We hire out roll cages and handling equipment to warehouses and shops, and customers want the walking taken out of their cage runs.
We need a low driverless vehicle that drives under a roll cage, couples to it by itself and tows it on the cage's own castors; hired units get hard use and little care.

1. Volume is 100 a year. Build cost is up to EUR 9,000 each, and tooling up to EUR 15,000 in all.
2. It tows 300 kg, cage included, at 0.75 m/s or more on level concrete that is uneven by up to 5 mm, and leaves no marks.
3. The cage is 1,100 mm wide and 800 mm deep, on four swivel castors with 800 mm clear between them. A channel under its deck runs along the depth, open below and 32 mm wide inside. Its underside is 190 to 195 mm above the floor, its roof 220 to 230. The mouth is a funnel 230 mm wide and 200 mm long. At the closed end a 20 degree ramp leads to a socket, whose place along the channel can still be set. Cages park against a floor stop.
4. It must catch cages that stand 100 mm aside and 15 degrees askew.
5. An empty 50 kg cage keeps two thirds of its weight on its castors.
6. The coupling takes a 600 N pull.
7. Length is at most 1,250 mm and mass at most 80 kg, for our hoists.
8. It runs on 24 V for two hours at 250 W, and charges at a dock or by cable.
9. It follows 50 mm magnetic floor tape, read from 20 to 30 mm up, and floor tags.
10. ISO 3691-4 applies. It stops within 1 m with a full cage, has emergency stops in reach at both ends, and is seen and heard ahead of the cage.
11. Staff will step on whatever projects low beyond the cage (800 N) and work the stops by foot (500 N).
12. Without power, staff can free the cage and push the vehicle away.
13. Our depots change batteries, drives and coupling parts with hand tools.

The designer's answer:

**What the cage leaves**

The channel's underside is 190 mm up at its lowest, so nothing may stand above about 180 mm while the vehicle drives in. The castors leave 800 mm. To catch a cage 100 mm aside, the vehicle must stay under 600 mm wide; I make it 580 over its lamps.

**Two pins for four swivel castors**

The cage's channel is open below, so I raise pins into it and leave the load on the cage's wheels. One pin is not enough: a cage on four swivel castors would spin about it. I use two, 360 mm apart. The vehicle backs in and raises each pin under the funnel. With 30 mm pins the 230 mm mouth catches 100 mm to either side.

**Getting the pull to the floor**

The full train is 360 kg. With 2% rolling resistance and a start at 0.3 m/s², it needs 360 × (0.2 + 0.3) = 180 N. I estimate that 36 kg of the vehicle's 60 rests on the driven tyres. The pull acts 212 mm up and the castors trail 729 mm behind the axle, so it takes 0.29 of itself off those tyres. At a friction factor of 0.6 they slip at 0.6 × 353 / 1.17 = 180 N, which leaves no margin.

Each pin therefore presses up with 70 N from a gas spring. The reaction adds about 70 N to the driven tyres and raises the slip limit to about 215 N. Ballast of 7 kg over the axle would do the same, but the pins need springs anyway, to follow a roof that varies by 10 mm and to yield on the ramp. More force would float an empty cage: of its 490 N, 350 now stay on its castors. Springs of 80 N would leave 330, only 3 more than the two thirds asked for, and their force varies by more than that.

**Two drives end to end**

Two driven wheels steer by their speed difference. They are 140 mm across, and at full bump reach 148 mm, under a deck at 165. Each aluminium hub carries two grey non-marking tyres, 42 mm wide.

Each motor gives 0.42 N m through a 35:1 planetary reducer: 0.42 × 35 × 0.9 / 0.07 = 189 N a wheel, about twice the need. At 4,200 rpm the wheel runs at 0.88 m/s.

The motors lie on the wheel axes, and each has 108 mm from its arm to the middle of the vehicle. A complete catalogue motor with brake and encoder is usually longer. I build mine from a frameless stator and rotor, two 6000 bearings, a brake and a kit encoder. Each is 102 mm long, so 12 mm stays free between the covers. The hub reaches back over the axle housing, so the wheel's load falls between the centres of its two 6005 bearings.

The 0.25 N m brake holds 0.25 × 35 / 0.07 = 125 N a wheel. It is a holding brake; the motors do the stopping.

**Tyres that stay down**

Four rigid wheels would lift a driven one on an uneven floor. Each drive therefore hangs on a milled aluminium arm with 8 mm of travel each way. Its spring of 8 N/mm sits 180 mm from the pivot and the wheel 120, so the wheel sees 18 N/mm. A 5 mm dip takes up to 90 N from the 230 N at which the arm stands level. Rubber stops end the travel both ways.

**A pin with no room under it**

The pin must rise from 180 to 240 mm. When it is down, its lower end is 2 mm above its foot plate, so no actuator fits below. The gas spring goes inside the hollow pin, and a crank of 30 mm radius beside it pulls the pin down by a roller. Lifting is left to the spring: a pin that misses its socket rests against the cage and nothing jams. The gear motor's worm holds the pin down without power.

The crank needs 70 × 0.03 = 2.1 N m plus friction; the motor gives 12. The pin is 420 stainless steel, 30 mm for the 32 mm channel. At 600 N it bends with 600 × 53 = 32 N m at its upper bush, or 13 MPa in the hollow section.

**Fitting the bay**

The battery lies across the vehicle between the two hitch motors. Turned lengthwise it would add 170 mm and take the 1,110 mm length past 1,250. Power units sit on a tray to the left and signal units on one to the right, both on rubber mounts. Most leads pass the sheets in slit grommets, which go on after the plugs, and motor cables have a free bend at each arm.

**Sheet, mill and two rubber moulds**

At 100 a year and EUR 15,000 for tooling, castings and pressings are out. The chassis is laser-cut, folded and welded S235: a 3 mm tub between 5 mm bulkheads, with 4 mm cheeks and 20 mm square tubes. A flat 10 mm base plate would be simpler, but under the battery bay alone it weighs 17 kg against 5 for the tub's floor, and would use up 12 of the 20 kg in hand under the 80 kg limit. Arms and hitch housings are milled, shafts and motor housings turned. Only the tyres and a lead grommet need moulds.

The end panels are aluminium, because the tape sensors on their floors read through it. The tag reader cannot, so it gets an open window.

**Ends that people see and step on**

The side tubes run on ahead as arms with blue light bars; a headlamp and a sounder sit on the nose. A scanner at each end looks out between 115 and 139 mm, under the lamp arms and over the rear stop buttons. Rubber edges guard what lies lower.

The tail is only 206 mm wide, since the castors swing beside it, yet its bumper must span 520. A single plate would twist under a foot near its corner, so bumper and rear stops sit on a closed, welded steel box.

**Build and repair**

The chassis is welded, tapped and coated first. Drives and hitches are built and tried on the bench, then fitted; trays, harness, end panels and deck follow, and the battery goes in last. It lifts out through a hatch: four M4 screws, then four M5 at its strap. A drive comes out below once the front panel is off, its spring bolt undone, its pivot pin drawn out sideways and its leads unplugged under the deck. A hitch lifts out with the deck and battery off and four M8 screws undone.

**Check against the brief**

The model does not yet have the changes that points 10 and 11 call for: it still lacks the wider front bumper on a steel box, the certified scanners and their stiffer hangers.

1. Cost and tooling: not costed. Folded sheet, bought units and few moulds serve it, but the two certified scanners of point 10 could take half of the EUR 9,000 and are to be priced first.
2. Towing: 0.88 m/s, met by calculation. The 215 N of grip rests on estimated wheel loads and is to be tested. Unevenness: the 8 mm of travel covers it, but a dip can leave a towing wheel 201 − 90 = 111 N, which grips with 67. That does for steady towing (36 N), not for a start at 0.3 m/s² (90 N), so the controller must start more gently there; to be tested. Marks: met, with grey non-marking rubber and polyurethane treads.
3. Fit: met, 180 mm high with pins down, at most 180 + 3 + 5 = 188 of the 190 allowed when the nose rides high on a bump, and 580 wide. While the castors swing over they reach 312 mm from the middle, so they must have turned before the vehicle enters a cage that stands aside.
4. Catching: the funnel takes 100 mm aside with nothing in hand, so this and 15 degrees askew are to be tested. Both at once are missed by 4 mm: askew, the mouth is only 230 × cos 15° = 222 mm across the path and takes 96. A mouth of 240 mm must be asked for, and the entry past the castors drawn out before release.
5. Empty cage: met at the gas springs' nominal 70 N, (490 − 140) / 490 = 71%. Each may push with up to 81 N before less than two thirds stays on the castors. They push harder when pressed in, here by 15 to 25 mm, so the maker must confirm their force there. It is to be tested.
6. Coupling at 600 N: met in the pin, at 13 MPa, where even soft 420 steel bears about 345; the bulkhead that carries it is to be load tested.
7. Length: met, 1,110 mm. Mass: about 60 kg estimated, to be weighed.
8. Running: met, 25.6 V × 25 Ah / 250 W = 2.6 h. The nose has dock contacts, the side a socket.
9. Guidance: tape sensors 23 mm up, and a tag reader; met on an even floor. A 5 mm bump can bring the gap down to 18 mm, and without a cage, when the nose rides (230 − 353 / 2) / 18 = 3 mm higher, a dip can open it to 23 + 3 + 5 = 31. Sensors made for 20 to 30 mm could lose the tape at either end, so these are a type that reads it from 15 to 35 mm up, to be tested with and without a cage.
10. Stopping: 0.77 m at 0.5 m/s² plus reaction, about 0.86 m; to be tested. Seen and heard: met, lamps and sounder reach out at least 75 mm ahead of the cage. Stops: three, but front and rear heads leave 804 mm for a cage 800 deep, so the socket's place must be held closely. ISO 3691-4: to be assessed. The front bumper does not cover the wheel tracks, which only the scanner guards, and that scanner's safety rating is still to be proved. The bumper must span both tracks, and both scanners must be a type certified to performance level d; their room and price have to be worked out.
11. Stepping: to be load tested on the lamp arms, the rear box and the three stops. Under 800 N a lamp arm sees about 150 MPa of the 235 at which S235 yields, and the cross tube behind it may see more, which is to be worked out before release. Missed at the front bumper, whose thin carrier hangs on two M4 screws, and at the front scanner's hanger, whose 3 mm sheet would bend under a foot on its edge. The bumper needs a welded steel box like the rear one, but low enough to leave the headlamp and the dock contacts free. The hanger needs a stiffer section, screwed to the steel cross tube instead of the aluminium panel, which would bend too. The rear hanger stands out some 20 mm behind the cage and needs the same, on the castor bridge. All must be worked out for 800 N; they use some of the 20 kg in hand.
12. No power: to be tried under a cage. A hexagon key through each side wall winds a pin down, and a switch opens the brakes from a standby pack.
13. Depot work: to be tried. Hand tools are enough, but the rear hitch's screws are reached through a gap of 36 mm ahead of the castor bridge. Hard use: not shown; an endurance run must find what wears.

Two limits remain. With a full cage the vehicle follows curves but cannot turn on the spot, and slopes would use up its small margin of grip.

design.py (build123d, millimetres) builds the pieces and their assembly, and ends with product, the parts list, where each made piece names the folder of its shop programs. Its other words: bodies: what moves as one, the first standing still; joins: how the copies of a body hold; joints: a tree, each at 0 in the pose drawn; stops: copies that meet at the end of a range; couples: gears, screws, belts and cables; followers: pushed along until they touch; rolls: how it runs on the floor; springs: their two ends; cables: drawn only; order: each copy with the way it comes from, and how far; show: about six seconds of the product at work; along: threaded on before the wire is fixed; yearly: how many are made in a year; spec: the ratings, loads, sizes and flows of such a product; drives: what moves each axis; tools: tool points with their payload. Part 1 of 4:

FILE: design.py
"""Cage cart towing AGV. It backs under a roll cage, raises two sprung pins into the socket bar under the cage's deck and tows it.
The socket bar belongs to the cage and is not drawn. It is a channel, open below and 32 wide inside, across the cage's 800 depth; its underside is 190 to 195 above the floor, its roof 220 to 230.
Its mouth is a funnel, 230 wide and 200 long. Each pin rises under that mouth and is led in by its shank, so a cage is caught from 100 aside and 15 degrees askew, which is all the room between its castors.
The cage is parked against a floor stop. At the channel's closed end a ramp of 20 degrees presses the rear pin down, and it springs up into a socket behind the ramp.
The pins bear on the roof with 10 to 20 of stroke in hand, and borrow 140 N of the cage's weight for the driven tyres; an empty cage of 50 kg keeps 71% of its weight on its castors.
The origin lies on the floor under the middle of the drive axle; the vehicle travels toward -y."""

import math

from build123d import *


# Fits
SLIP = 0.04  # pilots and spigots, off the shaft
RUN = 0.03  # f7 pins in bushes, shafts in keyed hubs
K5 = 0.006  # shafts in ball bearings
DOWEL_FIT = 0.012  # m6 dowels in reamed holes
TIGHT = 0.04  # press fit
LEAD = 0.5  # lead-in chamfer

# Metric fasteners, by thread diameter
PITCH = {3: 0.5, 4: 0.7, 5: 0.8, 6: 1, 8: 1.25, 10: 1.5, 12: 1.5}
CLEARANCE = {3: 3.4, 4: 4.5, 5: 5.5, 6: 6.6, 8: 9}
CAP_HEAD = {3: (5.5, 2.5), 4: (7, 3), 5: (8.5, 4), 6: (10, 5), 8: (13, 6)}  # ISO 4762: head, key
BUTTON_HEAD = {3: (5.7, 2), 4: (7.6, 2.5), 5: (9.5, 3), 8: (14, 5)}  # ISO 7380: head, key
CLINCH = {4: (5.4, 7.9), 5: (6.4, 8.7)}  # hole, body
KEYWAY = {2: (1.2, 1), 4: (2.5, 1.8), 5: (3, 2.3), 6: (3.5, 2.8)}  # DIN 6885, by width: depth in the shaft, in the hub
PANEL_HOLE = 22.3  # IEC 60947-5-1

# Chassis
FLOOR_Z, TOP_Z = 20, 165
NOSE_Y, ARM_TIP_Y = -90, -260
BODY_X, NOSE_X = 262, 150  # half widths
TAIL_X, TAIL_Y = 103, 735  # the castors swing 5 clear of the tail
BAY_Y, BAY_L = 367, 424  # middle and length of the bay between the bulkheads
BAY_FRONT, BAY_REAR = BAY_Y - BAY_L / 2, BAY_Y + BAY_L / 2
TUB_T, WALL_T, CHEEK_T, BRIDGE_T, DECK_T, PANEL_T = 3, 5, 4, 10, 2, 3
TUB_TOP = TOP_Z - 2
SOLE_Z = FLOOR_Z + TUB_T  # upper face of the floor
BRIDGE_Z = TOP_Z - BRIDGE_T
RAIL, RAIL_WALL, RAIL_R, PLUG_HEAD = 20, 3, 4, 3
RAIL_X, RAIL_Z = BODY_X + RAIL / 2, TOP_Z - RAIL / 2
TIP_L, TIP_LEAD_Y = 26, 30  # the switching cap on a lamp arm; its lead runs inside the rail
RAIL_FRONT = ARM_TIP_Y + TIP_L
RAIL_L = TAIL_Y - PLUG_HEAD - RAIL_FRONT
WALL_FLANGE, WALL_SCREW = 35, 25  # a bulkhead's top flange, and its row of holes, from the bay
CHEEK_Z, CHEEK_FLANGE, CHEEK_SCREW = 27, 26, 19
NOSE_SCREWS_Z, TAIL_SCREWS_Z = (56, 130), (92, 140)  # of the end panels
NOSE_CHEEK_L = BAY_FRONT - WALL_T - NOSE_Y - PANEL_T
TAIL_CHEEK_L = TAIL_Y - PANEL_T - BAY_REAR - WALL_T
AXLE_NOTCH, AXLE_NOTCH_Z, PIVOT_ACCESS = 70, 78, 22
SPRING_BRIDGE, SPRING_BRIDGE_X = (86, 34), 113
CASTOR_BRIDGE_W = 82
VENT, VENT_PITCH, VENTS, VENT_Y, VENT_Z = (6, 44), 14, 5, 147, 68
WALL_SOCKET_Y, WALL_SOCKET_Z = 520, 118  # charge socket on the left, antenna on the right
HOOP_Y, HOOP_Z, HOOP, NOSE_HOOP = (298, 436), 128, (38, 44), (58, 133)
LOOM_HOLE, LOOM_WAY, LOOM_PITCH, LOOM_Z, LOOM_FRONT_X, LOOM_REAR_X = 36, 6.4, 8, 120, 100, 70
LEAD_HOLE, LEAD_BORE, SLIT, LAMP_LEAD = 14, 8, 0.3, (240, 138)  # a lead's plug passes the hole, then its slit grommet goes on

# Deck
DECK_X, DECK_Z = 280, TOP_Z + DECK_T
HATCH_OPENING, HATCH, HATCH_T, HATCH_SCREWS = (364, 150), (408, 194), 3, (386, 172)
WALL_SCREWS_X = (-235, -100, 100, 235)
NOSE_SCREW, TAIL_SCREW = (140, -50), (210, 718)
DECK_SCREWS = [(side * x, y) for x, y in (NOSE_SCREW, TAIL_SCREW) for side in (-1, 1)]
DECK_SCREWS += [(x, y) for y in (BAY_FRONT - WALL_SCREW, BAY_REAR + WALL_SCREW) for x in WALL_SCREWS_X]

# Wheels
WHEEL_D, TYRE_W, TYRE_GAP, TRACK = 140, 42, 16, 420
AXLE_Z = WHEEL_D / 2
TYRE_CROWN, TYRE_EDGE = 1, 4
HUB_D, HUB_RIB, HUB_BORE, HUB_BOSS = 116, 122, 100, 44
HUB_W = 2 * TYRE_W + TYRE_GAP
TYRES_AT = (TYRE_W / 2, HUB_W - TYRE_W / 2)
TYRE_KEY, TYRE_KEYS = (113, 4), (-10, 10)  # root and width of the grooves that key a tyre to its hub, and their places from its middle
HUB_WEB, HUB_DISH, HUB_L = 75, 90, 106  # stations from the hub's inner face
HUB_HOLES, HUB_HOLE, HUB_PCD = 6, 16, 72
WASHER_D, WASHER_BORE, WASHER_T = 36, 8.5, 4
CASTOR_Y, CASTOR_TURN = 691, -30

# Suspension
ARM_X, ARM_T, ARM_END_D, ARM_BOSS_W, ARM_BOSS_D = 108, 16, 28, 36, 26  # ARM_X: the arm's motor face
PIVOT_Y, PIVOT_D, PIVOT_SEAT, PIVOT_BUSH_L = 120, 12, 14, 12
PIVOT_X = ARM_X + ARM_T - ARM_BOSS_W / 2
PIVOT_Z = 38  # low, since the tyre's pull unloads its wheel by PIVOT_Z / PIVOT_Y of itself
PIVOT_DROP = AXLE_Z - PIVOT_Z
WHEEL_TRAVEL = 8
SWING = math.degrees(math.asin(WHEEL_TRAVEL / PIVOT_Y))
SPRING_Y, LUG_L, LUG_T, LUG_ROOT, LUG_HOLE = -60, 74, 12, 43, 22
SPRING_TRAVEL = WHEEL_TRAVEL * (PIVOT_Y - SPRING_Y) / PIVOT_Y
SPRING_OD, SPRING_WIRE, SPRING_COILS, SPRING_FREE, SPRING_FITTED = 28, 3, 6.5, 69, 54  # 8 N/mm; level with 230 N on the wheel, as when it tows
CUP_D, CUP_T, CUP_BORE = 28, 2, 18  # at full bump the cup swings 3.3 aft, of the 5 that it has round the spring bolt
SPIGOT_D, SPIGOT_L, SPIGOT_TAPER = 21.2, 4, (2, 1)  # cup and seat centre the end coils only, so the spring is free to lean
SEAT_T, STOP_T, REBOUND_D, REBOUND_WASHER_T = 6, 6, 28, 3
SPRING_Z = AXLE_Z + LUG_T / 2 + CUP_T
REBOUND_Z = AXLE_Z - LUG_T / 2 - SPRING_TRAVEL - STOP_T
SEAT_Z = SPRING_Z + SPRING_FITTED
BUMP_PAD, BUMP_PLATE, BUMP_PLATE_T = (20, 28), (30, 40), 5  # over the axle housing's flange
BLOCK_W, BLOCK_H, BLOCK_NOSE, BLOCK_GAP, BLOCK_BASE, BLOCK_SCREWS, BLOCK_THREAD = 66, 36, 14, 38.4, 13, (50, 16), 14
BLOCK_BACK = BAY_FRONT - WALL_T - PIVOT_Y
BLOCK_CHEEK = (BLOCK_W + BLOCK_GAP) / 4  # middle of each cheek
PIVOT_HEAD, PIVOT_GROOVE, PIVOT_SLOT, CLIP_PLAY, PIVOT_L = (16, 3), 11.5, 1.1, 0.3, 70  # groove for DIN 471 12 x 1

# Reducer and axle; stations run outward from the axle housing's flange
FLANGE_D, FLANGE_PCD, PILOT_D, PILOT_L = 82, 70, 50, 4  # the 50 pilot and 70 circle of a 60 mm servo flange
RATIO, REDUCER_D, REDUCER_L, REDUCER_FLANGE, REDUCER_RING = 35, 52, 48, 4, 44
NOSE_D, NOSE_L, NOSE_FLANGE, NOSE_LIP = 60, 103, 10, 30
B6005, B6000 = (25, 47, 12, 32), (10, 26, 8, 15.1)  # bore, outside, width, inner ring
REDUCER_SEAT, INNER_BEARING, OUTER_BEARING = 46, 52, 80
END_PLAY, CLIP_GROOVE, CLIP_SLOT, CLIP_T = 0.2, 49.5, 1.85, 1.75  # DIN 472 47 x 1.75
SEAL_OD, SEAL_W, SEAL_SEAT = 40, 7, 100
AXLE_STUB, AXLE_START, AXLE_COLLAR, AXLE_SEAT, AXLE_THREAD = 14, 28, 30, 20, 18
NOSE_AT = ARM_X + ARM_T + REDUCER_FLANGE
BUMP_X, BUMP_Z = NOSE_AT, AXLE_Z + FLANGE_D / 2 + WHEEL_TRAVEL
HUB_AT = TRACK / 2 - HUB_W / 2
AXLE_SHOULDER = HUB_AT + HUB_WEB - NOSE_AT
AXLE_END = HUB_AT + HUB_L - NOSE_AT - 1
STUB_KEY, HUB_KEY = (5, 14, 37), (6, 20, 122)  # width, length, station

# Drive motor; stations run inward from the arm's motor face
STATOR_OD, STATOR_ID, STACK_L, WINDING_L, STATOR_RIM, STATOR_SLOTS = 50, 35, 14, 4, 1.6, 18
MAGNET_OD, MAGNET_ID, MAGNET_L, POLES = 33.8, 26, 18, 20
MOTOR_L, FRONT_BEARING, WINDING_ROOM, STACK_AT, REAR_BEARING = 44, -1, 8, 14, 43
STATOR_SEAT, WINDING_D, BEARING_LIP = 50.05, 48.4, 20
GLAND_AT, GLAND_FLAT, GLAND_THREAD, GLAND_CORE, GLAND_WAY = 35, 39.5, 9, 12, 7
GLAND_HEX, GLAND_L, MOTOR_LEAD = 15, 22, 6  # the stator's own sleeved lead leaves here, with no joint inside the motor
SHIELD_T, SHIELD_SPIGOT, SHIELD_STEP, SHIELD_HOLE, WAVE_H = 10, 3, 2, 12, 1.4
COVER_OD, COVER_ID, COVER_L, COVER_FLANGE, COVER_END, COVER_SLOT = 58, 54, 48, 6, 2, 10
SUN_D, SHAFT_START, SHAFT_SHOULDER, SHAFT_COLLAR, TAIL_D, SHAFT_END = 8, -19, 13, 29, 6, 94
MAGNET_AT, MAGNET_COLLAR = STACK_AT - (MAGNET_L - STACK_L) / 2, 2.5
SHIELD_SEAT = REAR_BEARING + B6000[2] + WAVE_H - MOTOR_L
BRAKE_AT = MOTOR_L + SHIELD_T + SHIELD_STEP
BRAKE_OD, BRAKE_L, BRAKE_PCD, BRAKE_DISC, BRAKE_PLATE, BRAKE_THREAD = 46, 25, 40, 4, 2.5, 8
ENCODER_D, ENCODER_FLANGE, ENCODER_L, ENCODER_LEAD = 30, 3, 15, 9
COVER_LEADS = ((3, 18), (5, SHIELD_STEP + BRAKE_L + ENCODER_LEAD))  # the brake's and the encoder's: diameter, and place from the cover's mouth
SLOT_END, GROMMET_FOOT, GROMMET_TOP = COVER_LEADS[1][1], (14, 3), 31
SUN_KEY, BRAKE_KEY = (2, 8, -12), (2, 8, BRAKE_AT + 4)

# Hitch; sizes from the pin's axis, +y toward its motor, heights with the pin up
PIN_SPACING, PIN_D, STROKE, PIN_LIFT = 360, 30, 60, 70  # PIN_LIFT: the gas spring's force, N
PIN_Z, PIN_FLANGE, PIN_FLANGE_T, PIN_SEAT, PIN_BORE, PIN_TIP = 92, 38, 3, 32, 16, (14, 10)  # PIN_TIP: the cone's length, and its fall a side
PIN_PARK = 180  # the lowered tip; its cone stays above the wiper
PIN_L, PIN_CENTRE = PIN_PARK + STROKE - PIN_Z, 3
SHOE_T, SHOE_Z, SHOE_REACH, SHOE_FLAG, SHOE_WING = 10, PIN_Z + PIN_FLANGE_T, 32, 48, 58
GUIDE_Z, GUIDE_TOP, GUIDE_W, GUIDE_FRONT, GUIDE_NOTCH = SHOE_Z + SHOE_T, TOP_Z - 1, 72, 46, (19.5, 126)
GUIDE_BACK = (BAY_L - PIN_SPACING) / 2
BUSH_OD, BUSH_L, WIPER_OD, WIPER_H = 34, 15, 40, 5
GUIDE_ROD, GUIDE_ROD_AT, GUIDE_ROD_L, GUIDE_ROD_IN, GUIDE_PLAY = 8, (26, 8), 90, 18, 0.5
DOWEL, DOWEL_HOLE, DOWEL_IN, GUIDE_THREAD = 6, 6.1, 10, 17
GUIDE_SCREWS = [(x, z) for x in (-27, 27) for z in (114, 134)]
GUIDE_DOWELS = [(x, 124) for x in (-12, 12)]
BRACKET_SCREWS = [(x, z) for x in (-24, 24) for z in (136, 154)]
BRACKET_T, BRACKET_X, FOOT_Z, FOOT_NOSE = 5, (-52, 82), 25, 14
ROLLER_D, ROLLER_W, CRANK_R, CRANK_T, CRANK_HUB, CRANK_END, CRANK_SHAFT = 16, 11, STROKE / 2, 12, 26, 18, 12
CRANK_Z = GUIDE_Z + ROLLER_D / 2 - CRANK_R
CRANK_X = 20  # it turns one way only, and comes down on the side where its roller passes close to the pin
CRANK_AT = BRACKET_T + 0.5
CRANK_KEY = (4, 14, CRANK_AT + 4)
WORM_BOX, WORM_END, WORM_BOSS, WORM_MOTOR = (100, 76, 50), 40, 20, (48, 100)
WORM_WHEEL, WORM_OFFSET, WORM_BARREL, WORM_FLANGE = 55, 31, 28, 8  # the motor lies on the worm's axis, above the wheel
WORM_SCREWS = [(x, z) for x in (-32, 52) for z in (-32, 32)]
CRANK_SENSOR, HAND_DRIVE, HAND_PORT = (30, 7), 6, 10  # a hexagon key reaches each motor's tail through the side wall
HAND_PORT_Y, HAND_PORT_Z = PIN_SPACING / 2 - GUIDE_FRONT - BRACKET_T - WORM_BOX[2] / 2, CRANK_Z + WORM_OFFSET
GAS_ROD, GAS_TUBE, GAS_TUBE_L, GAS_L, GAS_FOOT = 6, 15, 95, 167, 7
JACK, JACK_L = 10, 12  # the free gas spring clears the bracket's foot by 2; this screw then presses it in by 5
GAS_Z = FOOT_Z + JACK_L
PIN_SENSOR_X, PIN_SENSOR_Y, PIN_SENSOR_L = -40, SHOE_REACH + 1, 36
PIN_SENSORS_Z = (85, 43)  # seated, with the tip at 217 to 233, and down; a pin that misses, or lifts the cage, reads neither
DECK_SENSOR_L = 45

# Lamps, sensors and controls on the ends; x as seen from outside
LIGHT_BAR, LIGHT_BAR_Y, LIGHT_BAR_SCREWS, LIGHT_BAR_LEAD = (260, 14, 8), -60, 244, 110
HEADLAMP, HEADLAMP_AT, HEADLAMP_SCREWS = (60, 26, 18), (-84, 63), 40
SOUNDER, SOUNDER_AT, SOUNDER_SCREWS = (44, 14), (-84, 112), 30
CONTACTS, CONTACTS_AT, CONTACT_PITCH, CONTACTS_SCREWS = (38, 56, 8), (-22, 77), 20, 40
BUMPER_H, BUMPER_DEPTH, BUMPER_Z, BUMPER_LEAD_Z, BUMPER_SLOT = 22, 26, 35, 37, 7  # for what lies under the scanners' fans
FRONT_BUMPER_SCREWS, REAR_BUMPER_SCREWS = (-110, 110), (-220, -110, 110, 220)
CARRIER_Z, CARRIER_T, CARRIER_TOP, CARRIER_DEPTH = 22, 2, 48.5, 60  # sets the front bumper 24 ahead of the scanner
CARRIER_PLAN = [(70, 12), (NOSE_X, 44)]  # half width and reach: at the panel, and where it has its full width
CARRIER_SCREWS, CARRIER_LEAD, LOW_LEAD_Z = [(x, BUMPER_Z) for x in (-60, 60)], 92, 39
APRON_T, APRON_LOW, APRON_TOP, APRON_DEPTH = 2, 42, 80, 89  # a closed steel box that bears a person's weight at either end
ROOT_T, ROOT_TOP, ROOT_WINDOW = 6, 84, (104, 24)
APRON_PLAN = [(98, ROOT_T), (98, 18), (175, 64), (260, 64), (260, APRON_DEPTH - APRON_T)]  # half width and reach of its wall, round the castors' sweep
APRON_SCREWS = [(side * (TAIL_X - CHEEK_SCREW), z) for side in (-1, 1) for z in (36, 70)]  # through the tail cheeks
APRON_LEAD, APRON_LEAD_Z, FLOOR_LEAD, HAND_HOLE = 36, (APRON_LOW + APRON_TOP) / 2, 44, 38
SCANNER_W, SCANNER_BASE, SCANNER_WINDOW, SCANNER_H, SCANNER_SCREWS, SCANNER_OUT = 50, 36, (42, 24), 70, 40, 35
HANGER_Z, HANGER_TOP, HANGER_STEP, HANGER_W, HANGER_NECK, HANGER_REACH = 110, 178, 146, 78, 56, 62
HANGER_SCREWS = [(x, z) for x in (-31, 31) for z in (118, 136)]
SCANNER_LEAD, TAIL_LEAD_Z = 54, 146  # both leads of a scanner stay above its window
UNIT_LEAD, UNIT_BORE = 10, 5
FRONT_LIP, REAR_LIP = 44, 135  # the panels' floors
TAPE_SENSOR, TAPE_SCREWS, TAPE_FRONT, TAPE_REAR = (150, 28, 25), 120, 26, 66
TAG_READER, TAG_SCREWS, TAG_IN, TAG_WINDOW = (64, 40, 20), 48, 108, 34
PANEL_UNIT_DEEP, ANTENNA_DEEP, ANTENNA_H = 30, 12, 27
MAIN_SWITCH_AT, RELEASE_SWITCH_AT = (57, 102), (-57, 102)
STOP_X, RESET_X, BUTTONS_OUT = 124, -68, 61  # upright on the rear apron, clear of the cage and under the scanner's fan
STOP_HEAD, STOP_H, STOP_DEEP, STOP_LEAD = 40, 35, 28, 19
NOSE_STOP_Y, NOSE_STOP_WELL, SHELF, SHELF_Y = -48, 48, (44, 60), -56  # the third stop stands through the deck, between the scanner and the cage

# Battery and trays; places on a tray are those of the left one, from the middle of the bay
BATTERY, BATTERY_POSTS = (300, 130, 115), {"plus": (-132, 45), "minus": (-132, -45), "dock": (-96, -45), "socket": (-96, 45)}
THIN_T, CRADLE_H, CRADLE_WINDOW = 2, 20, (240, 90)
BATTERY_Z = SOLE_Z + THIN_T
STRAP_W, STRAP_SPAN, STRAP_FOOT, STRAP_SCREWS, PAD, PAD_SQUEEZE = 44, 304, 26, (340, 24), (240, 40, 10), 3.2
STRAP_H = THIN_T + BATTERY[2] + PAD[2] - PAD_SQUEEZE + THIN_T
TRAY_OUTLINE = [(-254, -202), (-84, -202), (-84, -80), (-186, -80), (-186, 203), (-254, 203)]
TRAY_MOUNTS, MOUNT_D, MOUNT_H = [(-244, -192), (-94, -137), (-220, -15), (-220, 193)], 15, 15
TRAY_Z = SOLE_Z + MOUNT_H
TRAY_LANE = -220
SERVO_AT, SERVO = (-174, -135), (130, 90, 36)
CONTACTORS_AT, CONTACTOR = [(TRAY_LANE, -49), (TRAY_LANE, 19)], (62, 40, 46)
PRECHARGE_AT, PRECHARGE = (TRAY_LANE, -79.5), (62, 18, 15)
BUSBAR_AT, BUSBAR = (TRAY_LANE, 65), (62, 22, 16)
FUSE_AT, FUSE = (TRAY_LANE, 100), (62, 26, 22)
CONVERTER_AT, CONVERTER = (TRAY_LANE, 152), (62, 60, 30)
RADIO_AT, RADIO = (TRAY_LANE, -51), (62, 44, 20)
RELAY_AT, RELAY = (TRAY_LANE, 36), (62, 76, 44)
CONTROLLER_AT, CONTROLLER = (TRAY_LANE, 132), (62, 104, 34)
BOARD_AT, BOARD, BOARD_SCREWS, BOARD_RISE = (-170, -137), (124, 88, 1.6), (116, 80), 8
EAR, PLUG, PLUG_H = 11, 9, 8  # a unit's screw flange, and the plugs on its top
RELEASE_Z, RELEASE = 60, (120, 64, 32)  # on the front bulkhead, beside the brakes
RELEASE_PORTS = {"left brake": (-36, -20), "right brake": (36, -20), "drive": (-36, 20), "supply": (0, 20), "switch": (36, 20)}
SERVO_PORTS = {"left motor": (-44, -26), "brakes": (-26, -26), "left encoder": (-8, -26), "right motor": (10, -26), "logic": (27, -26), "right encoder": (44, -26),
               "precharge": (-44, 26), "plus": (-24, 26), "minus": (0, 26), "bus": (24, 26), "stop": (44, 26)}
CONTACTOR_PORTS = {"in": (0, 11), "out": (0, -11), "coil": (12, 0), "tap": (-12, 3)}
PRECHARGE_PORTS = {"in": (-12, 0), "out": (12, 0)}
BUSBAR_PORTS = {"drive": (-15, 0), "converter": (-5, 0), "board": (5, 0), "battery": (15, 0)}
FUSE_PORTS = {"out": (-10, 0), "in": (10, 0)}
CONVERTER_PORTS = {"minus": (-10, -16), "plus": (13, 16), "controller": (10, -16), "release": (-13, 16), "drive": (0, 16)}
RADIO_PORTS = {"antenna": (-13, 0), "stop": (0, 0), "bus": (13, 0)}
RELAY_PORTS = dict(zip(("left stop", "right stop", "reset", "rear bumper", "rear scanner", "release", "radio", "hitch", "coil 1", "coil 2", "drive", "controller",
                        "front bumper", "front scanner", "nose stop", "right tip", "left tip"), [(x, y) for y in range(-32, 24, 11) for x in (13, 0, -13)]))
CONTROLLER_PORTS = dict(zip(("rear scanner", "rear tape", "tag", "rear deck", "rear seated", "rear down", "relay", "radio", "board", "supply", "front seated", "front down", "drive", "front scanner", "front tape", "front deck"),
                            [(x, y) for y in (-42, -14, 0, 14, 28, 42) for x in (-13, 0, 13)]))
BOARD_PORTS = {"minus": (-47, -35), "plus": (-42, -35), "enable": (-22, 13), "rear motor": (-2, -35), "front motor": (18, -35), "bus": (41, -35),
               "left light": (-44, 37), "right light": (-32, 37), "headlamp": (-20, 37), "sounder": (-8, 37), "front crank": (5, 37), "rear crank": (18, 37)}

# Castor, 125 x 37 on a plate of 100 x 85
CASTOR_D, CASTOR_W, CASTOR_H, CASTOR_PLATE, CASTOR_BOLTS, CASTOR_TRAIL = 125, 37, 155, (100, 85, 3), (80, 60), 38
CASTOR_HUB, CASTOR_AXLE, CASTOR_T, CASTOR_RACE, CASTOR_RISE = 44, 10, 3, 64, 11

CUT = Mode.SUBTRACT


def bar(d, z0, z1, mode=Mode.ADD):
    """A round bar, or a hole, along z between two heights."""
    with Locations((0, 0, (z0 + z1) / 2)):
        Cylinder(d / 2, abs(z1 - z0), mode=mode)


def block(length, width, z0, z1, mode=Mode.ADD):
    with Locations((0, 0, (z0 + z1) / 2)):
        Box(length, width, abs(z1 - z0), mode=mode)


def steps(start, *runs):
    """Half the section of a turned shape from start along z; each run is (diameter, where it ends)."""
    points = [(0, start)]
    for d, end in runs:
        points += [(d / 2, points[-1][1]), (d / 2, end)]
    with BuildSketch(Plane.XZ) as section:
        with BuildLine():
            Polyline(*points, (0, points[-1][1]), close=True)
        make_face()
    return section.sketch


def rims(piece, *circles):
    """The round edges about z that are given as (diameter, height)."""
    rounds = piece.edges().filter_by(GeomType.CIRCLE)
    return [e for e in rounds if any(abs(2 * e.radius - d) < 0.2 and (e.arc_center - Vector(0, 0, z)).length < 0.01 for d, z in circles)]


def blind(d, depth):
    """A drilled hole down -z, with the drill's point."""
    bar(d, 0, -depth, CUT)
    with Locations((0, 0, -depth)):
        Cone(0, d / 2, 0.18 * d, align=(Align.CENTER, Align.CENTER, Align.MAX), mode=CUT)


def tapped(d, depth):
    """A blind thread down -z; its core is drilled three pitches deeper."""
    bar(d, 0, -depth, CUT)
    blind(d - PITCH[d], depth + 3 * PITCH[d])


def bent(plane, t, *corners):
    """The section of a sheet that is bent to an inner radius of t, along corners on the middle of its thickness."""
    with BuildSketch(plane) as section:
        with BuildLine():
            path = FilletPolyline(*corners, radius=1.5 * t)
        sides = [Wire(path.edges()).offset_2d(t / 2, side=side, closed=True) for side in (Side.LEFT, Side.RIGHT)]
        add([Face(side) if Face(side).normal_at().Z > 0 else -Face(side) for side in sides])
    return section.sketch


def outline(plane, corners, radius):
    with BuildSketch(plane) as shape:
        with BuildLine():
            FilletPolyline(*corners, radius=radius, close=True)
        make_face()
    return shape.sketch


def shaft_keyway(d, key):
    """The closed seat of a DIN 6885 A key, on the +x side of a shaft along z."""
    width, length, at = key
    with BuildSketch(Plane.YZ.offset(d / 2 - KEYWAY[width][0])) as seat:
        with Locations((0, at)):
            SlotOverall(length, width, rotation=90)
    return seat.sketch


def keyed_bore(d, width, z0, z1):
    """A hub's bore with its DIN 6885 keyway toward +x."""
    reach = d / 2 + KEYWAY[width][1]
    bar(d, z0, z1, CUT)
    with Locations((reach / 2, 0)):
        block(reach, width, z0, z1, CUT)


def grid(x, y):
    """The corners of a rectangle about the origin, or the ends of a line if one size is 0."""
    return sorted({(i * x / 2, j * y / 2) for i in (-1, 1) for j in (-1, 1)})


def ring(pcd, count, start=0):
    return [(pcd / 2 * math.cos(math.radians(a)), pcd / 2 * math.sin(math.radians(a))) for a in range(start, start + 360, 360 // count)]


def about(centre, points):
    return [(centre[0] + x, centre[1] + y) for x, y in points]


def ears(size):
    """The screw holes in the flanges of a unit on a tray."""
    return grid(size[0] - EAR, size[1] - 2 * EAR if size[1] > 80 else 0)


MOTOR_HOLES, NOSE_HOLES, BRAKE_HOLES = ring(FLANGE_PCD, 4, 45), ring(FLANGE_PCD, 4), ring(BRAKE_PCD, 3, 90)
POWER_UNITS = [(SERVO_AT, SERVO), *[(at, CONTACTOR) for at in CONTACTORS_AT], (PRECHARGE_AT, PRECHARGE), (BUSBAR_AT, BUSBAR), (FUSE_AT, FUSE), (CONVERTER_AT, CONVERTER)]
SIGNAL_UNITS = [(RADIO_AT, RADIO), (RELAY_AT, RELAY), (CONTROLLER_AT, CONTROLLER)]
POWER_SCREWS, SIGNAL_SCREWS = ([hole for at, size in units for hole in about(at, ears(size))] for units in (POWER_UNITS, SIGNAL_UNITS))
BOARD_POSTS = about(BOARD_AT, grid(*BOARD_SCREWS))
FRONT_UNIT_SCREWS = about(HEADLAMP_AT, grid(HEADLAMP_SCREWS, 0)) + about(SOUNDER_AT, grid(SOUNDER_SCREWS, 0)) + about(CONTACTS_AT, grid(0, CONTACTS_SCREWS))
RELEASE_SCREWS = about((0, RELEASE_Z), ears(RELEASE))
FRONT_FLOOR_SCREWS = about((0, TAPE_FRONT), grid(TAPE_SCREWS, 0))
REAR_FLOOR_SCREWS = about((0, TAPE_REAR), grid(TAPE_SCREWS, 0)) + about((0, TAG_IN), grid(TAG_SCREWS, 0))
APRON_BUTTONS = [(x, -BUTTONS_OUT) for x in (-STOP_X, RESET_X, STOP_X)]
SCANNER_HOLES = about((0, 3), grid(SCANNER_SCREWS, SCANNER_SCREWS - 6))


# Chassis: one weldment


def make_tub():
    wall = BODY_X - TUB_T / 2
    with BuildPart() as tub:
        extrude(bent(Plane.XZ, TUB_T, (-wall, TUB_TOP - FLOOR_Z), (-wall, TUB_T / 2), (wall, TUB_T / 2), (wall, TUB_TOP - FLOOR_Z)), BAY_L / 2, both=True)
        with BuildSketch():
            with Locations(*[(side * x, side * y) for x, y in TRAY_MOUNTS for side in (-1, 1)]):
                Circle(CLEARANCE[4] / 2)
            with Locations(*grid(*STRAP_SCREWS)):
                Circle(CLINCH[5][0] / 2)
        extrude(amount=TUB_T, mode=CUT)
        with BuildSketch(Plane.YZ):  # both walls are pierced alike
            with Locations((-VENT_Y, VENT_Z - FLOOR_Z), (VENT_Y, VENT_Z - FLOOR_Z)):
                with GridLocations(VENT_PITCH, 0, VENTS, 1):
                    SlotOverall(VENT[1], VENT[0], rotation=90)
            with Locations((WALL_SOCKET_Y - BAY_Y, WALL_SOCKET_Z - FLOOR_Z)):
                Circle(PANEL_HOLE / 2)
            with Locations(*[(y - BAY_Y, HOOP_Z - FLOOR_Z) for y in HOOP_Y]):
                Circle(CLEARANCE[4] / 2)
        extrude(amount=BODY_X, both=True, mode=CUT)
        for side in (-1, 1):
            with Locations(Plane.YZ * Pos(-side * HAND_PORT_Y, HAND_PORT_Z - FLOOR_Z)):
                bar(HAND_PORT, 0, side * BODY_X, CUT)
    return tub.part


def bulkhead(holes):
    """A cross wall with its bay side on y = 0, which carries a hitch; holes: the further ones, as (x, z, diameter)."""
    holes = holes + [(x, z, CLEARANCE[8]) for x, z in GUIDE_SCREWS] + [(x, z, DOWEL_HOLE) for x, z in GUIDE_DOWELS]
    with BuildPart() as wall:
        extrude(bent(Plane.YZ, WALL_T, (-WALL_T / 2, FLOOR_Z), (-WALL_T / 2, TOP_Z - WALL_T / 2), (-WALL_FLANGE, TOP_Z - WALL_T / 2)), BODY_X, both=True)
        with BuildSketch(Plane.XZ):
            for x, z, d in holes:
                with Locations((x, z)):
                    Circle(d / 2)
        extrude(amount=WALL_T, mode=CUT)
        with BuildSketch(Plane.XY.offset(TOP_Z)):
            with Locations(*[(x, -WALL_SCREW) for x in WALL_SCREWS_X]):
                Circle(5 / 2)  # M5, for the deck
            with Locations((0, -WALL_SCREW + 1)):
                Circle(12 / 2)  # M12 x 1, for the cage sensor
        extrude(amount=-WALL_T, mode=CUT)
    return wall.part


def make_front_bulkhead():
    pivots = [(x, z, CLEARANCE[6]) for side in (-1, 1) for x, z in about((side * PIVOT_X, PIVOT_Z), grid(*BLOCK_SCREWS))]
    looms = [(side * LOOM_FRONT_X, LOOM_Z, LOOM_HOLE) for side in (-1, 1)]
    return bulkhead(pivots + looms + [(side * LAMP_LEAD[0], LAMP_LEAD[1], LEAD_HOLE) for side in (-1, 1)] + [(x, z, 4) for x, z in RELEASE_SCREWS])


def make_rear_bulkhead():
    return bulkhead([(side * LOOM_REAR_X, LOOM_Z, LOOM_HOLE) for side in (-1, 1)])


def cheek(length, nose, left):
    """A side plate of the nose or tail. Its outer face lies on x = 0, and its flange, tapped M4 for the end panel, on y = 0."""
    with BuildPart() as plate:
        extrude(bent(Plane.XY.offset(CHEEK_Z), CHEEK_T, (-CHEEK_FLANGE, CHEEK_T / 2), (-CHEEK_T / 2, CHEEK_T / 2), (-CHEEK_T / 2, length)), BRIDGE_Z - CHEEK_Z, dir=(0, 0, 1))
        with BuildSketch(Plane.XZ):
            with Locations(*[(-CHEEK_SCREW, z) for z in (NOSE_SCREWS_Z if nose else TAIL_SCREWS_Z)]):
                Circle(4 / 2)
            if not nose:
                with Locations(*[(-CHEEK_SCREW, z) for x, z in APRON_SCREWS if x > 0]):
                    Circle(CLEARANCE[6] / 2)
        extrude(amount=-CHEEK_T, mode=CUT)
        if nose:
            with BuildSketch(Plane.YZ):
                with Locations((RAIL / 2 - PANEL_T, RAIL_Z)):
                    Rectangle(RAIL, RAIL)  # the cross tube lies here
                with Locations((-NOSE_Y - PANEL_T, 0)):
                    SlotCenterToCenter(2 * AXLE_NOTCH_Z, AXLE_NOTCH, rotation=90)  # the drive comes in from below
                with Locations((PIVOT_Y - NOSE_Y - PANEL_T, 0)):
                    SlotCenterToCenter(2 * PIVOT_Z, PIVOT_ACCESS, rotation=90)  # its pivot pin is drawn out through here
                with Locations((NOSE_HOOP[0] - NOSE_Y - PANEL_T, NOSE_HOOP[1])):
                    Circle(CLEARANCE[4] / 2)
            extrude(amount=-CHEEK_FLANGE, mode=CUT)
        if left:
            mirror(about=Plane.YZ, mode=Mode.REPLACE)
    return plate.part


def make_right_nose_cheek():
    return cheek(NOSE_CHEEK_L, True, False)


def make_left_nose_cheek():
    return cheek(NOSE_CHEEK_L, True, True)


def make_left_tail_cheek():
    return cheek(TAIL_CHEEK_L, False, False)


def make_right_tail_cheek():
    return cheek(TAIL_CHEEK_L, False, True)


def box_tube():
    with BuildSketch() as section:
        RectangleRounded(RAIL, RAIL, RAIL_R)
        RectangleRounded(RAIL - 2 * RAIL_WALL, RAIL - 2 * RAIL_WALL, RAIL_R - RAIL_WALL, mode=CUT)
    return section.sketch


def make_side_rail():
    """Runs the whole length under the deck's edge and on ahead as the lamp arm; the light bar sits on its +x face."""
    lamp = LIGHT_BAR_Y - RAIL_FRONT
    with BuildPart() as rail:
        extrude(box_tube(), RAIL_L)
        with Locations(Plane.YZ.offset(RAIL / 2)):
            with Locations(*about((0, lamp), grid(0, LIGHT_BAR_SCREWS))):
                bar(3, 0, -RAIL_WALL, CUT)
            with Locations((0, lamp + LIGHT_BAR_LEAD)):
                bar(UNIT_LEAD, 0, -RAIL, CUT)
            with Locations((0, TIP_LEAD_Y - RAIL_FRONT)):
                bar(UNIT_LEAD, RAIL_WALL - RAIL, -RAIL, CUT)
    return rail.part


def make_cross_tube():
    with BuildPart() as tube:
        extrude(box_tube(), BODY_X, both=True)
        with Locations(*[Plane.XZ * Pos(0, z) for z in (-SCANNER_LEAD, SCANNER_LEAD)]):
            bar(UNIT_LEAD, -RAIL, RAIL, CUT)  # for the scanner's leads; they also vent the weldment
    return tube.part


def make_spring_bridge():
    """Lies on a nose cheek, with its front edge on y = 0, against the cross tube; the left one is turned over."""
    front = NOSE_Y + RAIL
    with BuildPart() as bridge:
        with BuildSketch():
            RectangleRounded(*SPRING_BRIDGE, 3, align=(Align.CENTER, Align.MIN))
            with Locations((ARM_X - SPRING_BRIDGE_X, SPRING_Y - front)):
                Circle(8 / 2, mode=CUT)
            with Locations((NOSE_SCREW[0] - SPRING_BRIDGE_X, NOSE_SCREW[1] - front)):
                Circle(5 / 2, mode=CUT)
        extrude(amount=BRIDGE_T)
    return bridge.part


def make_bump_plate():
    """Stands out from a nose cheek at x = 0, and carries the bump stop."""
    with BuildPart() as plate:
        with BuildSketch() as shape:
            Rectangle(*BUMP_PLATE, align=(Align.MAX, Align.CENTER))
            fillet(shape.vertices().group_by(Axis.X)[0], 4)
        extrude(amount=BUMP_PLATE_T)
    return plate.part


def make_stop_shelf():
    """Lies under the cross tube, and carries the nose's stop button."""
    with BuildPart() as shelf:
        with BuildSketch():
            RectangleRounded(*SHELF, 4)
            with Locations((0, NOSE_STOP_Y - SHELF_Y)):
                Circle(PANEL_HOLE / 2, mode=CUT)
        extrude(amount=CHEEK_T)
    return shelf.part


def make_castor_bridge():
    with BuildPart() as bridge:
        with BuildSketch():
            RectangleRounded(2 * BODY_X, CASTOR_BRIDGE_W, 3)
            with Locations(*grid(TAIL_X - 6, 0)):
                RectangleRounded(TAIL_X - 26, CASTOR_BRIDGE_W - 40, 12, mode=CUT)
            with Locations(*grid(TRACK, 0)):
                Circle(18, mode=CUT)
                with Locations(*grid(*CASTOR_BOLTS)):
                    Circle(8 / 2, mode=CUT)
            with Locations(*about((0, TAIL_SCREW[1] - CASTOR_Y), grid(2 * TAIL_SCREW[0], 0))):
                Circle(5 / 2, mode=CUT)
        extrude(amount=BRIDGE_T)
    return bridge.part


def make_battery_cradle():
    wall = BATTERY[1] / 2 + 1.5 * THIN_T
    with BuildPart() as cradle:
        extrude(bent(Plane.YZ, THIN_T, (-wall, CRADLE_H), (-wall, THIN_T / 2), (wall, THIN_T / 2), (wall, CRADLE_H)), BATTERY[0] / 2 - 4, both=True)
        with BuildSketch():
            RectangleRounded(*CRADLE_WINDOW, 10)
        extrude(amount=THIN_T, mode=CUT)
    return cradle.part


# Covers


def make_deck():
    """Drawn about the middle of the bay."""
    with BuildPart() as deck:
        with BuildSketch():
            with Locations((0, (NOSE_Y + TAIL_Y) / 2 - BAY_Y)):
                RectangleRounded(2 * DECK_X, TAIL_Y - NOSE_Y - 4, 6)
            RectangleRounded(*HATCH_OPENING, 10, mode=CUT)
            with Locations(*grid(*HATCH_SCREWS)):
                Circle(CLINCH[4][0] / 2, mode=CUT)
            with Locations(*grid(0, PIN_SPACING)):
                Circle(PIN_D / 2 + 3, mode=CUT)
            with Locations(*grid(0, BAY_L + 2 * WALL_SCREW - 2)):
                Circle(8, mode=CUT)  # the cage sensors look through
            with Locations((0, NOSE_STOP_Y - BAY_Y)):
                Circle(NOSE_STOP_WELL / 2, mode=CUT)
            with Locations(*about((0, -BAY_Y), DECK_SCREWS)):
                Circle(CLEARANCE[6] / 2, mode=CUT)
        extrude(amount=DECK_T)
    return deck.part


def make_battery_hatch():
    with BuildPart() as hatch:
        with BuildSketch():
            RectangleRounded(*HATCH, 14)
            with Locations(*grid(*HATCH_SCREWS)):
                Circle(CLEARANCE[5] / 2, mode=CUT)
        extrude(amount=HATCH_T)
    return hatch.part


def end_panel(half, top, lip, screws_z, holes, floor_holes, tag_window=False):
    """Aluminium, so that the tape sensor on its floor reads through it. The outer face lies on y = 0; holes: (x, z, diameter)."""
    holes = holes + [(side * (half - CHEEK_SCREW), z, CLEARANCE[4]) for side in (-1, 1) for z in screws_z]
    holes += [(x, z, CLINCH[4][0]) for x, z in HANGER_SCREWS]
    with BuildPart() as panel:
        extrude(bent(Plane.YZ, PANEL_T, (PANEL_T / 2, top), (PANEL_T / 2, FLOOR_Z + PANEL_T / 2), (lip, FLOOR_Z + PANEL_T / 2)), half, both=True)
        fillet(panel.edges().filter_by(Axis.Z).group_by(Axis.Y)[-1], 6)
        with BuildSketch(Plane.XZ):
            for x, z, d in holes:
                with Locations((x, z)):
                    Circle(d / 2)
        extrude(amount=-PANEL_T, mode=CUT)
        with Locations(*floor_holes):
            bar(CLEARANCE[4], FLOOR_Z, SOLE_Z, CUT)
        if tag_window:  # the tag reader can't read through metal; open to the edge, so that no closed ring damps its field
            with BuildSketch(Plane.XY.offset(FLOOR_Z)):
                with Locations((0, lip)):
                    RectangleRounded(TAG_WINDOW, 2 * (lip - TAG_IN) + TAG_READER[1], 4)
            extrude(amount=PANEL_T, mode=CUT)
    return panel.part


def make_front_panel():
    leads = [(*at, UNIT_LEAD) for at in (HEADLAMP_AT, SOUNDER_AT)] + [(*at, LEAD_HOLE) for at in (CONTACTS_AT, (CARRIER_LEAD, LOW_LEAD_Z))]
    screws = [(x, z, CLEARANCE[4]) for x, z in FRONT_UNIT_SCREWS + CARRIER_SCREWS]
    return end_panel(NOSE_X, TOP_Z - RAIL - 0.5, FRONT_LIP, NOSE_SCREWS_Z, leads + screws, FRONT_FLOOR_SCREWS)


def make_rear_panel():
    controls = [(*at, PANEL_HOLE) for at in (MAIN_SWITCH_AT, RELEASE_SWITCH_AT)]
    leads = [(side * x, z, LEAD_HOLE) for x, z in ((SCANNER_LEAD, TAIL_LEAD_Z), (APRON_LEAD, APRON_LEAD_Z)) for side in (-1, 1)]
    screws = [(x, z, CLEARANCE[6]) for x, z in APRON_SCREWS]
    return end_panel(TAIL_X, TOP_Z - 0.5, REAR_LIP, TAIL_SCREWS_Z, controls + leads + screws, REAR_FLOOR_SCREWS, tag_window=True)


def carrier_section(t, top, depth):
    return [(-t / 2, CARRIER_Z), (-t / 2, top - t / 2), (t / 2 - depth, top - t / 2), (t / 2 - depth, CARRIER_Z)]


def plan_view(right, radius):
    """An outline that is the same on both sides of x = 0; right: its corners as (half width, reach)."""
    corners = [(x, -reach) for x, reach in right]
    return outline(Plane.XY, corners + [(-x, y) for x, y in reversed(corners)], radius)


def bumper_holes(depth, screws, lead_x):
    with BuildSketch(Plane.XZ.offset(depth)) as pattern:
        with Locations(*[(x, BUMPER_Z) for x in screws]):
            Circle(CLEARANCE[4] / 2)
        with Locations((lead_x, 0)):
            SlotCenterToCenter(2 * BUMPER_LEAD_Z, BUMPER_SLOT, rotation=90)
    return pattern.sketch


def make_bumper_carrier():
    """A channel, open below, that sits on the front panel at y = 0 and widens to its bumper."""
    t, root = CARRIER_T, CARRIER_PLAN[0][0]
    with BuildPart() as channel:
        extrude(bent(Plane.YZ, t, *carrier_section(t, CARRIER_TOP, CARRIER_DEPTH)), NOSE_X, both=True)
        extrude(plan_view([(root, -t), *CARRIER_PLAN, (NOSE_X, CARRIER_DEPTH + t)], t), CARRIER_TOP, dir=(0, 0, 1), mode=Mode.INTERSECT)
        fillet(channel.edges().filter_by(Axis.Y).group_by(Axis.Z)[0], 3)
        with BuildSketch(Plane.XZ):
            with Locations(*CARRIER_SCREWS):
                Circle(CLINCH[4][0] / 2)
        extrude(amount=t, mode=CUT)
        extrude(bumper_holes(CARRIER_DEPTH, FRONT_BUMPER_SCREWS, CARRIER_LEAD), -t, mode=CUT)
    return channel.part


# The rear apron: root, top, floor and two walls are welded into one closed box. The rear panel's face lies on y = 0


def apron_plan():
    """Top and floor end on the middle of the walls, which leaves an open corner for the weld."""
    return plan_view([(APRON_PLAN[0][0], 0), *APRON_PLAN[1:-1], (APRON_PLAN[-1][0], APRON_DEPTH + 2 * APRON_T)], 1.5 * APRON_T)


def apron_section():
    return [(-ROOT_T, APRON_TOP - APRON_T / 2), *carrier_section(APRON_T, APRON_TOP, APRON_DEPTH)[2:]]


def make_rear_apron():
    """The top, with the buttons, and the rear wall, which reaches down as the bumper's seat."""
    with BuildPart() as top:
        extrude(bent(Plane.YZ, APRON_T, *apron_section()), APRON_PLAN[-1][0], both=True)
        extrude(apron_plan(), APRON_TOP, dir=(0, 0, 1), mode=Mode.INTERSECT)
        fillet(top.edges().filter_by(Axis.Y).group_by(Axis.Z)[0], 3)
        extrude(bumper_holes(APRON_DEPTH, REAR_BUMPER_SCREWS, APRON_LEAD), -APRON_T, mode=CUT)
        with Locations(*APRON_BUTTONS):
            bar(PANEL_HOLE, APRON_TOP - APRON_T, APRON_TOP, CUT)
    return top.part


def make_apron_floor():
    half, reach = APRON_PLAN[-1]
    with BuildPart() as floor:
        with Locations((0, -(ROOT_T + reach) / 2)):
            block(2 * half, reach - ROOT_T, 0, APRON_T)
        extrude(apron_plan(), APRON_T, dir=(0, 0, 1), mode=Mode.INTERSECT)
        with Locations(*APRON_BUTTONS):
            bar(HAND_HOLE, 0, APRON_T, CUT)  # each button's nut goes in here
        with Locations((APRON_LEAD, -FLOOR_LEAD)):
            bar(LEAD_HOLE, 0, APRON_T, CUT)
    return floor.part


def make_apron_wall():
    """Drawn about its middle height; the other side's is turned over."""
    with BuildPart() as wall:
        extrude(bent(Plane.XY, APRON_T, *[(x, -reach) for x, reach in APRON_PLAN]), (APRON_TOP - APRON_LOW) / 2 - APRON_T, both=True)
        fillet(wall.edges().filter_by(Axis.X).group_by(Axis.Y)[0], APRON_T)
    return wall.part


def make_apron_root():
    """Four M6 screws draw it against the tail cheeks, with the rear panel between; the leads leave by its window."""
    with BuildPart() as root:
        with BuildSketch(Plane.XZ):
            with Locations((0, (CHEEK_Z + ROOT_TOP) / 2)):
                RectangleRounded(2 * TAIL_X, ROOT_TOP - CHEEK_Z, 3)
            with Locations((0, APRON_LEAD_Z)):
                RectangleRounded(*ROOT_WINDOW, 6, mode=CUT)
            with Locations(*APRON_SCREWS):
                Circle(6 / 2, mode=CUT)
        extrude(amount=ROOT_T)
    return root.part


def make_scanner_hanger():
    """Sits on an end panel at y = 0. The scanner hangs upside down from it, so that its fan passes under the lamp arms."""
    neck, wide = HANGER_NECK / 2, HANGER_W / 2
    with BuildPart() as hanger:
        extrude(bent(Plane.YZ, PANEL_T, (-PANEL_T / 2, HANGER_STEP + 14), (-PANEL_T / 2, HANGER_TOP - PANEL_T / 2), (-HANGER_REACH, HANGER_TOP - PANEL_T / 2)), neck, both=True)
        with BuildSketch(Plane.XZ) as foot:
            Polygon((-wide, HANGER_Z), (wide, HANGER_Z), (wide, HANGER_STEP), (neck, HANGER_STEP + 14), (-neck, HANGER_STEP + 14), (-wide, HANGER_STEP), align=None)
            fillet(foot.vertices().group_by(Axis.Y)[0], 4)
            with Locations(*HANGER_SCREWS):
                Circle(CLEARANCE[4] / 2, mode=CUT)
        extrude(amount=PANEL_T)
        fillet(hanger.edges().filter_by(Axis.Z).group_by(Axis.Y)[0], 4)
        with Locations(*[(x, -SCANNER_OUT - y) for x, y in SCANNER_HOLES]):
            bar(CLEARANCE[3], HANGER_TOP - PANEL_T, HANGER_TOP, CUT)
    return hanger.part


# Suspension


def swing_arm(side):
    """The axle is z and the pivot lies toward +x; up is +y on the right arm and -y on the left one."""
    back, pivot = ARM_T - ARM_BOSS_W, (PIVOT_Y, -side * PIVOT_DROP)
    slope = math.degrees(math.atan2(pivot[1], pivot[0]))
    with BuildPart() as arm:
        with BuildSketch() as plate:
            with BuildLine():
                lean = math.degrees(math.acos((FLANGE_D - ARM_END_D) / 2 / math.hypot(*pivot)))
                eye = CenterArc((0, 0), FLANGE_D / 2, slope + lean, 360 - 2 * lean)
                boss = CenterArc(pivot, ARM_END_D / 2, slope - lean, 2 * lean)
                Line(eye @ 0, boss @ 1)
                Line(eye @ 1, boss @ 0)
            make_face()
            Rectangle(LUG_L, LUG_T, align=(Align.MAX, Align.CENTER))
            fillet(plate.vertices().group_by(Axis.X)[1], 6.5)
        extrude(amount=ARM_T)
        with Locations(pivot):
            bar(ARM_BOSS_D, back, 0)
            bar(PIVOT_SEAT, back, ARM_T, CUT)
        with Locations((-(LUG_L + LUG_ROOT + 3) / 2, 0)):
            block(LUG_L - LUG_ROOT - 3, LUG_T, -ARM_T, 0)
        bar(PILOT_D, 0, ARM_T, CUT)
        chamfer([e for e in arm.edges().filter_by(GeomType.CIRCLE) if round(2 * e.radius, 2) in (PILOT_D, PIVOT_SEAT)], LEAD)
        with Locations(*MOTOR_HOLES, *NOSE_HOLES):
            bar(5, 0, ARM_T, CUT)
        with Locations(Plane.XZ * Pos(SPRING_Y, 0)):
            bar(LUG_HOLE, -LUG_T, LUG_T, CUT)
    return arm.part


def make_left_swing_arm():
    return swing_arm(-1)


def make_right_swing_arm():
    return swing_arm(1)

def make_pivot_block():
    """A fork: the pivot is z, and the bulkhead lies toward +x."""
    with BuildPart() as fork:
        with Locations(((BLOCK_BACK - BLOCK_NOSE) / 2, 0)):
            block(BLOCK_BACK + BLOCK_NOSE, BLOCK_H, -BLOCK_W / 2, BLOCK_W / 2)
        with Locations((-BLOCK_BASE, 0)):
            block(2 * BLOCK_BACK, BLOCK_H, -BLOCK_GAP / 2, BLOCK_GAP / 2, CUT)
        chamfer(fork.edges().filter_by(Axis.Y).group_by(Axis.X)[0].sort_by(Axis.Z)[1:3], 2 * LEAD)
        bar(PIVOT_D, -BLOCK_W, BLOCK_W, CUT)
        chamfer(rims(fork, (PIVOT_D, -BLOCK_W / 2)), LEAD)
        with Locations(Plane.YZ.offset(BLOCK_BACK)):
            with Locations(*grid(BLOCK_SCREWS[1], BLOCK_SCREWS[0])):
                tapped(6, BLOCK_THREAD)
        with Locations(Plane.YZ * Pos(0, -BLOCK_CHEEK)):
            bar(5, 0, -BLOCK_NOSE, CUT)  # M5, for the set screw that keeps the pin from turning
    return fork.part


def make_pivot_pin():
    groove = BLOCK_W + CLIP_PLAY
    with BuildPart() as pin:
        revolve(steps(-PIVOT_HEAD[1], (PIVOT_HEAD[0], 0), (PIVOT_D - RUN, groove), (PIVOT_GROOVE, groove + PIVOT_SLOT), (PIVOT_D - RUN, PIVOT_L)))
        chamfer(rims(pin, (PIVOT_HEAD[0], -PIVOT_HEAD[1]), (PIVOT_D, PIVOT_L)), 2 * LEAD)
    return pin.part


def taper_spigot(piece, z):
    flank = [f for f in piece.faces().filter_by(GeomType.CYLINDER) if abs(2 * f.radius - SPIGOT_D) < 0.01][0]
    chamfer(rims(piece, (SPIGOT_D, z)), *SPIGOT_TAPER, reference=flank)


def make_spring_cup():
    """Sits in the arm's lug and centres the spring; the spring bolt passes through it with room for the swing."""
    with BuildPart() as cup:
        revolve(steps(-8, (LUG_HOLE - 0.1, 0), (CUP_D, CUP_T), (SPIGOT_D, CUP_T + SPIGOT_L)))
        chamfer(rims(cup, (LUG_HOLE - 0.1, -8)), LEAD)
        taper_spigot(cup, CUP_T + SPIGOT_L)
        bar(CUP_BORE, -8, CUP_T + SPIGOT_L, CUT)
    return cup.part


def make_spring_seat():
    """Turned along the spring bolt by its knurled rim, it sets the wheel's load."""
    with BuildPart() as seat:
        revolve(steps(-SPIGOT_L, (SPIGOT_D, 0), (CUP_D, SEAT_T)))
        chamfer(rims(seat, (CUP_D, SEAT_T)), LEAD)
        taper_spigot(seat, -SPIGOT_L)
        bar(8, -SPIGOT_L, SEAT_T, CUT)
    return seat.part


def sleeve(outer, inner, length):
    with BuildPart() as tube:
        bar(outer, 0, length)
        bar(inner, 0, length, CUT)
    return tube.part


def make_suspension_spring():
    return sleeve(SPRING_OD, SPRING_OD - 2 * SPRING_WIRE, SPRING_FITTED)


def make_bump_stop():
    with BuildPart() as pad:
        with BuildSketch():
            RectangleRounded(*BUMP_PAD, 3)
        extrude(amount=STOP_T)
    return pad.part


def make_rebound_stop():
    return sleeve(REBOUND_D, 7.6, STOP_T)  # it grips the spring bolt


# Wheel and axle


def make_axle_housing():
    shoulder, clip = OUTER_BEARING + B6005[2], INNER_BEARING - END_PLAY
    with BuildPart() as housing:
        revolve(steps(0, (FLANGE_D, NOSE_FLANGE), (NOSE_D, NOSE_L)))
        revolve(steps(0, (REDUCER_D, REDUCER_SEAT), (B6005[1], shoulder), (SEAL_OD, SEAL_SEAT), (NOSE_LIP, NOSE_L)), mode=CUT)  # the lip keeps film and string off the seal
        bar(CLIP_GROOVE, clip - CLIP_SLOT, clip, CUT)
        chamfer(rims(housing, (FLANGE_D, 0), (FLANGE_D, NOSE_FLANGE), (REDUCER_D, 0), (B6005[1], REDUCER_SEAT), (SEAL_OD, shoulder)), LEAD)
        chamfer(rims(housing, (NOSE_D, NOSE_L)), 2)
        with Locations(*NOSE_HOLES):
            bar(CLEARANCE[5], 0, NOSE_FLANGE, CUT)
    return housing.part


def make_wheel_axle():
    seat = B6005[0] + K5
    with BuildPart() as axle:
        revolve(steps(AXLE_START, (AXLE_STUB - 0.02, REDUCER_SEAT), (seat, INNER_BEARING + B6005[2]), (AXLE_COLLAR, OUTER_BEARING), (seat, AXLE_SHOULDER), (AXLE_SEAT - RUN, AXLE_END)))
        chamfer(rims(axle, (AXLE_STUB, AXLE_START), (seat, REDUCER_SEAT), (seat, AXLE_SHOULDER), (AXLE_SEAT, AXLE_END)), LEAD)
        extrude(shaft_keyway(AXLE_STUB, STUB_KEY), AXLE_STUB, mode=CUT)
        extrude(shaft_keyway(AXLE_SEAT, HUB_KEY), AXLE_SEAT, mode=CUT)
        with Locations((0, 0, AXLE_END)):
            tapped(8, AXLE_THREAD)
    return axle.part


def tyre_keys(middle):
    """The sections of the grooves under a tyre; they reach on into its rubber."""
    root, width = TYRE_KEY
    with BuildSketch(Plane.XZ) as grooves:
        with Locations(*[(root / 2, middle + z) for z in TYRE_KEYS]):
            Rectangle(HUB_D - root, width, align=(Align.MIN, Align.CENTER))
    return grooves.sketch


def make_wheel_hub():
    """A drum for two tyres, which reaches back over the axle's bearings."""
    with BuildPart() as hub:
        revolve(steps(0, (HUB_D, TYRE_W), (HUB_RIB, TYRE_W + TYRE_GAP), (HUB_D, HUB_W)))
        for middle in TYRES_AT:
            revolve(tyre_keys(middle), mode=CUT)
        bar(HUB_BORE, 0, HUB_WEB, CUT)
        bar(HUB_BORE, HUB_DISH, HUB_W, CUT)
        bar(HUB_BOSS, HUB_DISH, HUB_L)
        bar(AXLE_SEAT, HUB_WEB, HUB_L, CUT)
        chamfer(rims(hub, (HUB_D, 0), (HUB_D, HUB_W), (HUB_BORE, 0), (HUB_BOSS, HUB_L), (AXLE_SEAT, HUB_WEB)), LEAD)
        keyed_bore(AXLE_SEAT, HUB_KEY[0], HUB_WEB, HUB_L)
        with Locations(*ring(HUB_PCD, HUB_HOLES)):
            bar(HUB_HOLE, HUB_WEB, HUB_DISH, CUT)
    return hub.part


def make_tyre():
    """Grey non-marking rubber of 80 Shore A, with a crowned tread, vulcanised on the blasted and primed hub."""
    bore, edge, half = HUB_D / 2, WHEEL_D / 2 - TYRE_CROWN, TYRE_W / 2
    with BuildPart() as tyre:
        with BuildSketch(Plane.XZ) as section:
            with BuildLine():
                Polyline((edge, half), (bore, half), (bore, -half), (edge, -half))
                ThreePointArc((edge, -half), (WHEEL_D / 2, 0), (edge, half))
            make_face()
            fillet(section.vertices().group_by(Axis.X)[-1], TYRE_EDGE)
        revolve()
        revolve(tyre_keys(0))
    return tyre.part


def make_hub_washer():
    with BuildPart() as washer:
        bar(WASHER_D, 0, WASHER_T)
        chamfer(rims(washer, (WASHER_D, WASHER_T)), 1.5)
        bar(WASHER_BORE, 0, WASHER_T, CUT)
    return washer.part


# Drive motor: built short from parts, so that two of them with their brakes fit end to end between the wheels


def make_motor_housing():
    with BuildPart() as housing:
        revolve(steps(-PILOT_L, (PILOT_D - SLIP, 0), (FLANGE_D, MOTOR_L)))
        revolve(steps(-PILOT_L, (BEARING_LIP, FRONT_BEARING), (B6000[1], WINDING_ROOM), (WINDING_D, STACK_AT), (STATOR_SEAT, MOTOR_L)), mode=CUT)
        chamfer(rims(housing, (PILOT_D, -PILOT_L), (FLANGE_D, 0), (FLANGE_D, MOTOR_L), (STATOR_SEAT, MOTOR_L), (B6000[1], WINDING_ROOM)), LEAD)
        with Locations(*MOTOR_HOLES):
            bar(CLEARANCE[5], 0, MOTOR_L, CUT)
        with Locations(Plane.YZ.offset(GLAND_FLAT)):
            block(FLANGE_D, 2 * MOTOR_L, 0, 5, CUT)
            with Locations((0, GLAND_AT)):
                bar(12, 0, -GLAND_THREAD, CUT)  # M12 x 1.5, for the gland
                bar(12 - PITCH[12], 0, -GLAND_CORE, CUT)
                bar(GLAND_WAY, 0, -FLANGE_D / 4, CUT)
    return housing.part


def make_end_shield():
    """Steel, since the brake's disc rubs on its back."""
    back = SHIELD_T + SHIELD_STEP
    with BuildPart() as shield:
        revolve(steps(-SHIELD_SPIGOT, (STATOR_SEAT - SLIP, 0), (FLANGE_D, SHIELD_T), (COVER_ID - SLIP, back)))
        revolve(steps(-SHIELD_SPIGOT, (B6000[1], SHIELD_SEAT), (SHIELD_HOLE, back)), mode=CUT)
        chamfer(rims(shield, (STATOR_SEAT, -SHIELD_SPIGOT), (B6000[1], -SHIELD_SPIGOT), (FLANGE_D, 0), (FLANGE_D, SHIELD_T), (COVER_ID, back)), LEAD)
        with Locations(*MOTOR_HOLES):
            bar(CLEARANCE[5], 0, SHIELD_T, CUT)
        with Locations(*[(x, y, back) for x, y in BRAKE_HOLES]):
            tapped(3, BRAKE_THREAD)
    return shield.part
